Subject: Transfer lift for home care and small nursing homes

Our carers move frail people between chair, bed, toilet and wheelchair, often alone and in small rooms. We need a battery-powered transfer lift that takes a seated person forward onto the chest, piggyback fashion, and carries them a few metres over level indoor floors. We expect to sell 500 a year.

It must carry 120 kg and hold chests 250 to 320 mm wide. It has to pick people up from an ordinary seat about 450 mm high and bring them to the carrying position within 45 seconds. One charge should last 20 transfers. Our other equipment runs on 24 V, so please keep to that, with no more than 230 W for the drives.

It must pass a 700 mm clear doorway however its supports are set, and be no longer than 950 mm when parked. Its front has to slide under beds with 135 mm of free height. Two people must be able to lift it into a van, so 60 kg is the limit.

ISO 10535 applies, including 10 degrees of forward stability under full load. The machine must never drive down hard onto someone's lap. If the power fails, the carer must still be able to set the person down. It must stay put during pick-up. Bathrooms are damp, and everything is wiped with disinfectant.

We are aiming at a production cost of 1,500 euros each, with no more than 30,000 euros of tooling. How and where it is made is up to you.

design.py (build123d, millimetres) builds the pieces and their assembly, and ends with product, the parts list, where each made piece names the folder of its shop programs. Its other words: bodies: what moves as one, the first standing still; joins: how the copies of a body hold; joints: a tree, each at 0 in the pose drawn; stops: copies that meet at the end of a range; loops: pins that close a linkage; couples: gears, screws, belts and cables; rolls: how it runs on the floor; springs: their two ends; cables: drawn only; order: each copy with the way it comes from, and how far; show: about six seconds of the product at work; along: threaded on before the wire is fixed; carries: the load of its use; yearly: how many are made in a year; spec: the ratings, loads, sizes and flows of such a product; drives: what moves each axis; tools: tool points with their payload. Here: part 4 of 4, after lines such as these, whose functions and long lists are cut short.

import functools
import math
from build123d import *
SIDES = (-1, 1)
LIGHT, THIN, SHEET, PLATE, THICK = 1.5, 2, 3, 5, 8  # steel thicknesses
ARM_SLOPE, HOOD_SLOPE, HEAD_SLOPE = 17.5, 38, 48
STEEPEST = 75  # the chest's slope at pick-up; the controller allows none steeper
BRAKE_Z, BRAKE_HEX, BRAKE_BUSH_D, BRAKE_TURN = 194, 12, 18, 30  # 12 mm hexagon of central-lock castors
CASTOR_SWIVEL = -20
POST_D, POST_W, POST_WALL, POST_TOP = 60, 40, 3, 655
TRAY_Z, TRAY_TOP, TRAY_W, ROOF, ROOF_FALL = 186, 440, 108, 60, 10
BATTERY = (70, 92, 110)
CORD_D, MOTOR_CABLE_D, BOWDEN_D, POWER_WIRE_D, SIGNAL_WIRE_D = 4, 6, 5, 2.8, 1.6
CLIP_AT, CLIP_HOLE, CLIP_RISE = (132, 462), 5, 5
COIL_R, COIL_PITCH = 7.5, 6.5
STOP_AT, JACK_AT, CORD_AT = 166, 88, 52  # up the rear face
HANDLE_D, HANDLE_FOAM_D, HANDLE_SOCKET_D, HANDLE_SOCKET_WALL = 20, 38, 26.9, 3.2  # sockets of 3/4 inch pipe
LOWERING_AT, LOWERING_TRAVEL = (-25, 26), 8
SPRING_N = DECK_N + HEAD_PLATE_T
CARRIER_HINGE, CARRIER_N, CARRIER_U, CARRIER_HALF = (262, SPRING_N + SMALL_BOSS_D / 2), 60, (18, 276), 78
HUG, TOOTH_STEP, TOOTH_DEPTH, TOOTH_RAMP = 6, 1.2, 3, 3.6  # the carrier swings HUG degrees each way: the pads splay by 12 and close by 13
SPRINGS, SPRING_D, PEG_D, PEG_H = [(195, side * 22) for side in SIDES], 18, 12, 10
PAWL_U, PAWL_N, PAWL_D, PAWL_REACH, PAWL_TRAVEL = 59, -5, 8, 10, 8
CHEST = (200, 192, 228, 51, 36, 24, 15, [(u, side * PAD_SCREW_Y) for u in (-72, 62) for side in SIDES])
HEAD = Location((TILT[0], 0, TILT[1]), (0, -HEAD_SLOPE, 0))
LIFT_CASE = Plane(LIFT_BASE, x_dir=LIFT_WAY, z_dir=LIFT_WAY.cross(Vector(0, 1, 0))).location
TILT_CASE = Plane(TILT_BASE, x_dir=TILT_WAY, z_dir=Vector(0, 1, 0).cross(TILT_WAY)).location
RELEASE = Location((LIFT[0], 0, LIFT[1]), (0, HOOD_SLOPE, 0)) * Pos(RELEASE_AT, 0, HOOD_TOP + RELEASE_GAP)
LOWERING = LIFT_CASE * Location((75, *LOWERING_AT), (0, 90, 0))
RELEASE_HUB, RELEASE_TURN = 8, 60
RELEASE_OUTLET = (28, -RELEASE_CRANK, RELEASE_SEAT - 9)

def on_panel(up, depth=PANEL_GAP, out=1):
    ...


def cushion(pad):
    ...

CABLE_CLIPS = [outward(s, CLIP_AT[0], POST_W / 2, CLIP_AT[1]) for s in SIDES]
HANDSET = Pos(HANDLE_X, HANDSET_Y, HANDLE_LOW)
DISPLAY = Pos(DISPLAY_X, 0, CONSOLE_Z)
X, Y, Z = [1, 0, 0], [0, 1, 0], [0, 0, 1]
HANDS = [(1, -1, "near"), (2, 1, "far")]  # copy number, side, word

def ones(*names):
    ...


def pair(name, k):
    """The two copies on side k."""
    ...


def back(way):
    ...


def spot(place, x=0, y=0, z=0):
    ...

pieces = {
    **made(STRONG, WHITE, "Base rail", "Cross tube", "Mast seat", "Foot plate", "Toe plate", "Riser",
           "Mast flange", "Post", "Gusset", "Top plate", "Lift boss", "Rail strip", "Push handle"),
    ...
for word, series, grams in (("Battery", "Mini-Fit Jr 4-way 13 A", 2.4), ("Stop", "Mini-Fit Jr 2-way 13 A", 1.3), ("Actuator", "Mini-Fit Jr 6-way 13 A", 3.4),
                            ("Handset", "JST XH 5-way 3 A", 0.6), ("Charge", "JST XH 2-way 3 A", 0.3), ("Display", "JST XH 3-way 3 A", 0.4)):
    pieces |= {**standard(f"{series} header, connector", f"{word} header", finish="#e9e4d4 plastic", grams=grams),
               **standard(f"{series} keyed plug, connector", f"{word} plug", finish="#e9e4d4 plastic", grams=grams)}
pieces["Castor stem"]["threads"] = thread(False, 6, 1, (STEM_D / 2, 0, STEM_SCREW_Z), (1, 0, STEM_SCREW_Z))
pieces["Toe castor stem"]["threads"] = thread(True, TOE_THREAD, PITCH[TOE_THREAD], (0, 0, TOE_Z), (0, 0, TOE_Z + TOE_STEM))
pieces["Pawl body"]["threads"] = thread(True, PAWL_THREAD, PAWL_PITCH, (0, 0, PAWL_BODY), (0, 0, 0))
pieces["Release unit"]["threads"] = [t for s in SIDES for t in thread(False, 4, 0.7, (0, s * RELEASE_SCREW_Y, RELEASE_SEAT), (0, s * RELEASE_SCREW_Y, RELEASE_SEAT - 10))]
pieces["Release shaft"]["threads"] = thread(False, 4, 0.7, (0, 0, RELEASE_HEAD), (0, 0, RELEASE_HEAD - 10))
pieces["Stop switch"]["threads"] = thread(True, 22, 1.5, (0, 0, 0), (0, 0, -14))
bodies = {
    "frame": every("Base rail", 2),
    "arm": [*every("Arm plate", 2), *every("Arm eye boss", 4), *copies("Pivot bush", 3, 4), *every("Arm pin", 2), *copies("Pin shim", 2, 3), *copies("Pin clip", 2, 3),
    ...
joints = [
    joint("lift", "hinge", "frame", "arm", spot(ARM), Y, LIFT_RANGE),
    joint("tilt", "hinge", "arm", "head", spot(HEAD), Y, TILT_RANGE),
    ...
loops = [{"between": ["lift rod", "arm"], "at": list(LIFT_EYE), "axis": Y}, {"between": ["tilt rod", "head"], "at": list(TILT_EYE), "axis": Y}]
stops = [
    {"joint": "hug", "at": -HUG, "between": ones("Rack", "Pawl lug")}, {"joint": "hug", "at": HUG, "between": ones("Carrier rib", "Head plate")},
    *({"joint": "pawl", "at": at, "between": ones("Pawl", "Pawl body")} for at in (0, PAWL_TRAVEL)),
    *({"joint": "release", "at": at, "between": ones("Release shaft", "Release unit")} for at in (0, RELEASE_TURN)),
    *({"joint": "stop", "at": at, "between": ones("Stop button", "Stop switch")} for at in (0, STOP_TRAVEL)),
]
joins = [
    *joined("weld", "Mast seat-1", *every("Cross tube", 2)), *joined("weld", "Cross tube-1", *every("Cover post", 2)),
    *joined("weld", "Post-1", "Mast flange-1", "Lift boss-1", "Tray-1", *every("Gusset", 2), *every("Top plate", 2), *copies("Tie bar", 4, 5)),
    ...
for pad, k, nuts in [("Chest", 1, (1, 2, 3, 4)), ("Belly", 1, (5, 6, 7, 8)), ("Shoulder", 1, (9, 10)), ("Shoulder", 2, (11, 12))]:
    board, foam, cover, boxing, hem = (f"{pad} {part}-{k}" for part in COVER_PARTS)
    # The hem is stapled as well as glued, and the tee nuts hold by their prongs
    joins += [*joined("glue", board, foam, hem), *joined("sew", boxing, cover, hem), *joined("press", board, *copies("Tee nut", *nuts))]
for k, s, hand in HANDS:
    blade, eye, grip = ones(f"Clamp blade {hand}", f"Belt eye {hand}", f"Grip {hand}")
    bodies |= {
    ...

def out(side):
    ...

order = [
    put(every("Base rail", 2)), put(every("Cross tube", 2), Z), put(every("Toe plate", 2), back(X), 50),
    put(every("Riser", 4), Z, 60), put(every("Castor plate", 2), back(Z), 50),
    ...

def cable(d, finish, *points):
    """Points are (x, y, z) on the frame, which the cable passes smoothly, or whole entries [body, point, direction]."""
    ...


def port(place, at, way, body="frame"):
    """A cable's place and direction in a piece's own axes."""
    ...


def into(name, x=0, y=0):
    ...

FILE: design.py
def through_clip(k):
    return [port(CABLE_CLIPS[k], (x, 0, CLIP_RISE), X) for x in (-6, 6)]


def drip_loop(side, name):
    """From a clip round the side of the tray's roof, and up to its plug from below."""
    return [(176, side * 50, 463), ["frame", [200, side * 64, 432], back(Z)], ["frame", [200, side * 64, 400], back(Z)],
            ["frame", [200, side * 44, 380], out(-side)], ["frame", [200, side * 24, 400], Z], into(name)]


def coil(*line):
    """The turns of a coiled cord that hangs along a line."""
    path = Edge.make_spline([Vector(p) for p in line])
    quarters, entries = 4 * round(path.length / COIL_PITCH), []
    for k in range(quarters + 1):
        along = path % (k / quarters)
        ring_plane = Plane(path @ (k / quarters), x_dir=along.cross(Vector(Y)), z_dir=along).location
        entries.append(port(ring_plane * Rot(0, 0, 90 * k), (COIL_R, 0, 0), (0, 1, COIL_PITCH / (math.tau * COIL_R))))
    return entries


CORES = ((-1, "red plastic"), (1, "black plastic"))
#   BAT  24 V from the battery pack, 9.6 A rated and 12 A at peak, two 1.5 mm2 wires to J1, then the 15 A fuse F1
#   VM   24 V, BAT behind the normally closed stop switch (two 1.5 mm2 wires to J2): the stop button cuts every drive
#   +5V  15 mA awake, from the low-quiescent regulator U1 on VM, for the microcontroller U2 and the comparator U3
#   POT  5 V 1 mA, switched by U2, for both actuators' potentiometers. U2 sleeps until a key is pressed, with POT and the gauge off: 0.8 mA in all, 8 months on a charge
#   CHG  29.4 V 2 A from the plug-in charger, which regulates current and voltage; two 0.5 mm2 wires from the panel socket to J3,
#        through a diode to BAT; U2 senses it and blocks all motion
# Loads and inputs:
#   lift motor 6.3 A: relays K1 and K2 (8 A at 30 V DC), MOSFET Q5 and shunt, J4; tilt motor 3.3 A: K3, K4 and Q6, J5; at rest the relays short the motors
#   each actuator's cable has 2 x 1.5 mm2 for the motor and 3 x 0.14 mm2 for its potentiometer; its limit switches lie in the motor's lead, and its screw locks itself
#   the potentiometers follow the rods, so both angles are known after any stop or manual lowering; U3 adds them and,
#        whatever U2 does, blocks the two lowering relays K2 and K4 just beyond the steepest chest that U2 allows
#   handset: 2 x 3 key matrix, coiled five-core cord to the M12 socket in the door, and on to J6; battery gauge: VM through the 0.1 A fuse F2 and Q7, on two wires from J7
# Without power, the orange lever pulls the lift actuator's lowering pin by a Bowden cable; the arm sinks against the actuator's brake until the lever is let go
# The tilt cable and the Bowden cable slide behind the post; their loops beside it pay out the 30 mm that the lowered arm takes
cables = [
    *(cable(POWER_WIRE_D, colour, ["frame", [204 + 3 * k, -30 + 2 * k, TRAY_Z + THIN + BATTERY[2]], Z], into("battery", 2 * k, 2 * k)) for k, colour in CORES),
    *(cable(POWER_WIRE_D, "red plastic", port(on_panel(STOP_AT), (4 * k, 0, -38), (0, 0, -1)), (240, 22, 345 + 4 * k), (240, 44, 385 + 4 * k), (218, 42, 352 + 4 * k),
            into("stop", 0, 2.1 * k)) for k in SIDES),
    *(cable(SIGNAL_WIRE_D, colour, port(on_panel(JACK_AT), (1.5 * k, 0, -13), (0, 0, -1)), (266, -16, 270 + 2 * k),
            (222, -40, 330 + 2 * k), into("charge", 1.25 * k)) for k, colour in CORES),
    cable(CORD_D, "#d9d6cf plastic", port(on_panel(CORD_AT), (0, 0, -14), (0, 0, -1)), (268, -22, 228), (246, -52, 300), (215, -50, 356), into("handset")),
    *(cable(SIGNAL_WIRE_D, colour, port(DISPLAY, (0, 2.5 * k, -16), (0, 0, -1)), (205, 2.5 * k, 500), (224, 2.5 * k, 450), (216, 2.5 * k, 404), (196, 2.5 * k, 408),
            into("display", 2.5 * k)) for k, colour in CORES),
    cable(MOTOR_CABLE_D, "black rubber", port(LIFT_CASE, (205, 0, 58), (1, 0, 0), "lift case"), ["frame", [35, -45, 455], X], *through_clip(0), *drip_loop(-1, "lift")),
    cable(MOTOR_CABLE_D, "black rubber", port(TILT_CASE, (58, 0, -25), (0, 0, -1), "tilt case"),
          ["frame", [155, 0, POST_TOP], back(Z)], ["frame", [155, 0, 605], back(Z)], (148, 20, 570), (126, 50, 530), (96, 48, 496), (100, 31, 467),
          *through_clip(1), *drip_loop(1, "tilt")),
    cable(BOWDEN_D, "black plastic", port(RELEASE, (0, *RELEASE_OUTLET[1:]), X, "release"), port(RELEASE, RELEASE_OUTLET, X, "arm"),
          port(RELEASE, (66, -12, -72), back(Z), "arm"), port(RELEASE, (42, -12, -136), (-1, 0, -0.9), "arm"), port(RELEASE, (16, -12, -172), (-0.2, 0, -1), "arm"),
          ["frame", [155, -12, POST_TOP - 10], (-0.2, 0, -1)], ["frame", [155, -12, 605], back(Z)], (148, -28, 570), (126, -54, 530), (84, -58, 480), (36, -56, 400),
          port(LOWERING, (0, 0, 60), back(Z), "lift case"), port(LOWERING, (0, 0, 10), back(Z), "lowering pin")),
    cable(CORD_D, "#d9d6cf plastic", port(HANDSET, (HANDLE_FOAM_D / 2 + 10, 0, -100), (0, 0, -1)), (484, -55, 525), (466, -38, 442), (456, -28, 380),
          *coil((481, -20, 342), (490, -20, 269), (504, -20, 205), (505, -20, 134), (496, -20, 82)),
          (478, -22, 86), (464, -28, 122), (472, -40, 190), (478, -50, 232), (440, -46, 214), (398, -16, 232), port(on_panel(CORD_AT), (0, 0, 40), (0, 0, -1))),
]

product = {
    "name": "Piggyback transfer lift",
    "yearly": 500,
    "pieces": pieces,
    "bodies": bodies,
    "joins": joins,
    "joints": joints,
    "loops": loops,
    "stops": stops,
    "couples": [{"follows": "lowering", "drive": "release", "ratio": LOWERING_TRAVEL / RELEASE_TURN, "cable": True}],
    "springs": [{"copy": f"Carrier spring-{k}", "from": ["head", spot(HEAD, u, y, SPRING_N)], "to": ["carrier", spot(HEAD, u, y, CARRIER_N)]}
                for k, (u, y) in enumerate(SPRINGS, 1)],
    # Each drive pushes on a lever, so its torque and speed vary: given are 8 kN and 4 kN on the shortest arms, 100 and 80 mm
    # The brakes are the actuators' self-locking screws. The lift actuator only pushes, so the arm presses on a lap with no more than its own weight
    # The chest's slope is HEAD_SLOPE - lift - tilt; the controller keeps it between 30 and STEEPEST, which holds the load inside the toe wheels
    "drives": [{"joint": "lift", "by": ones("Lift actuator", "Lift rod"), "rated": 800, "peak": 960, "speed": 2.7, "brake": True},
               {"joint": "tilt", "by": ones("Tilt actuator", "Tilt rod"), "rated": 320, "peak": 400, "speed": 3, "brake": True}],
    # The whole person is taken to lie on the chest cushion; in use the feet, knees, belly and armpits share the load
    "tools": [{"on": "Chest cover-1", "at": spot(cushion(CHEST), z=CHEST[3]), "payload_kg": 120}],
    "carries": [{"on": ["Chest board-1"], "newtons": 1177}],
    "rolls": {"along": X, "wheels": [entry for k, _, hand in HANDS
                                     for entry in ([f"wheel {hand}", *pair("Castor tyre", k)], [f"toe wheel {hand}", f"Toe castor wheel-{k}"])]},
    "cables": cables,
    "order": order,
    "show": [
        {"move": {"roll": -250, "castor near": -CASTOR_SWIVEL, "castor far": -CASTOR_SWIVEL, "pawl": PAWL_TRAVEL}, "seconds": 0.9},
        {"move": {"lift": -31, "tilt": HEAD_SLOPE + 31 - STEEPEST, "hug": -HUG, "brake near": BRAKE_TURN, "brake far": BRAKE_TURN}, "seconds": 1.4},
        {"move": {"hug": 3 * TOOTH_STEP}, "seconds": 0.6},
        {"move": {"pawl": 0}, "seconds": 0.2},
        {"move": {"lift": 14, "tilt": -28}, "seconds": 1.5},
        {"move": {"tilt": 4, "brake near": 0, "brake far": 0}, "seconds": 0.9},
        {"move": {"lift": 0, "tilt": 0, "pawl": PAWL_TRAVEL}, "seconds": 0.7},
        {"move": {"hug": 0}, "seconds": 0.3},
    ],
    "spec": {"size": [920, 555, 1280], "grams": 45500, "volts": 24, "watts": 230},
}
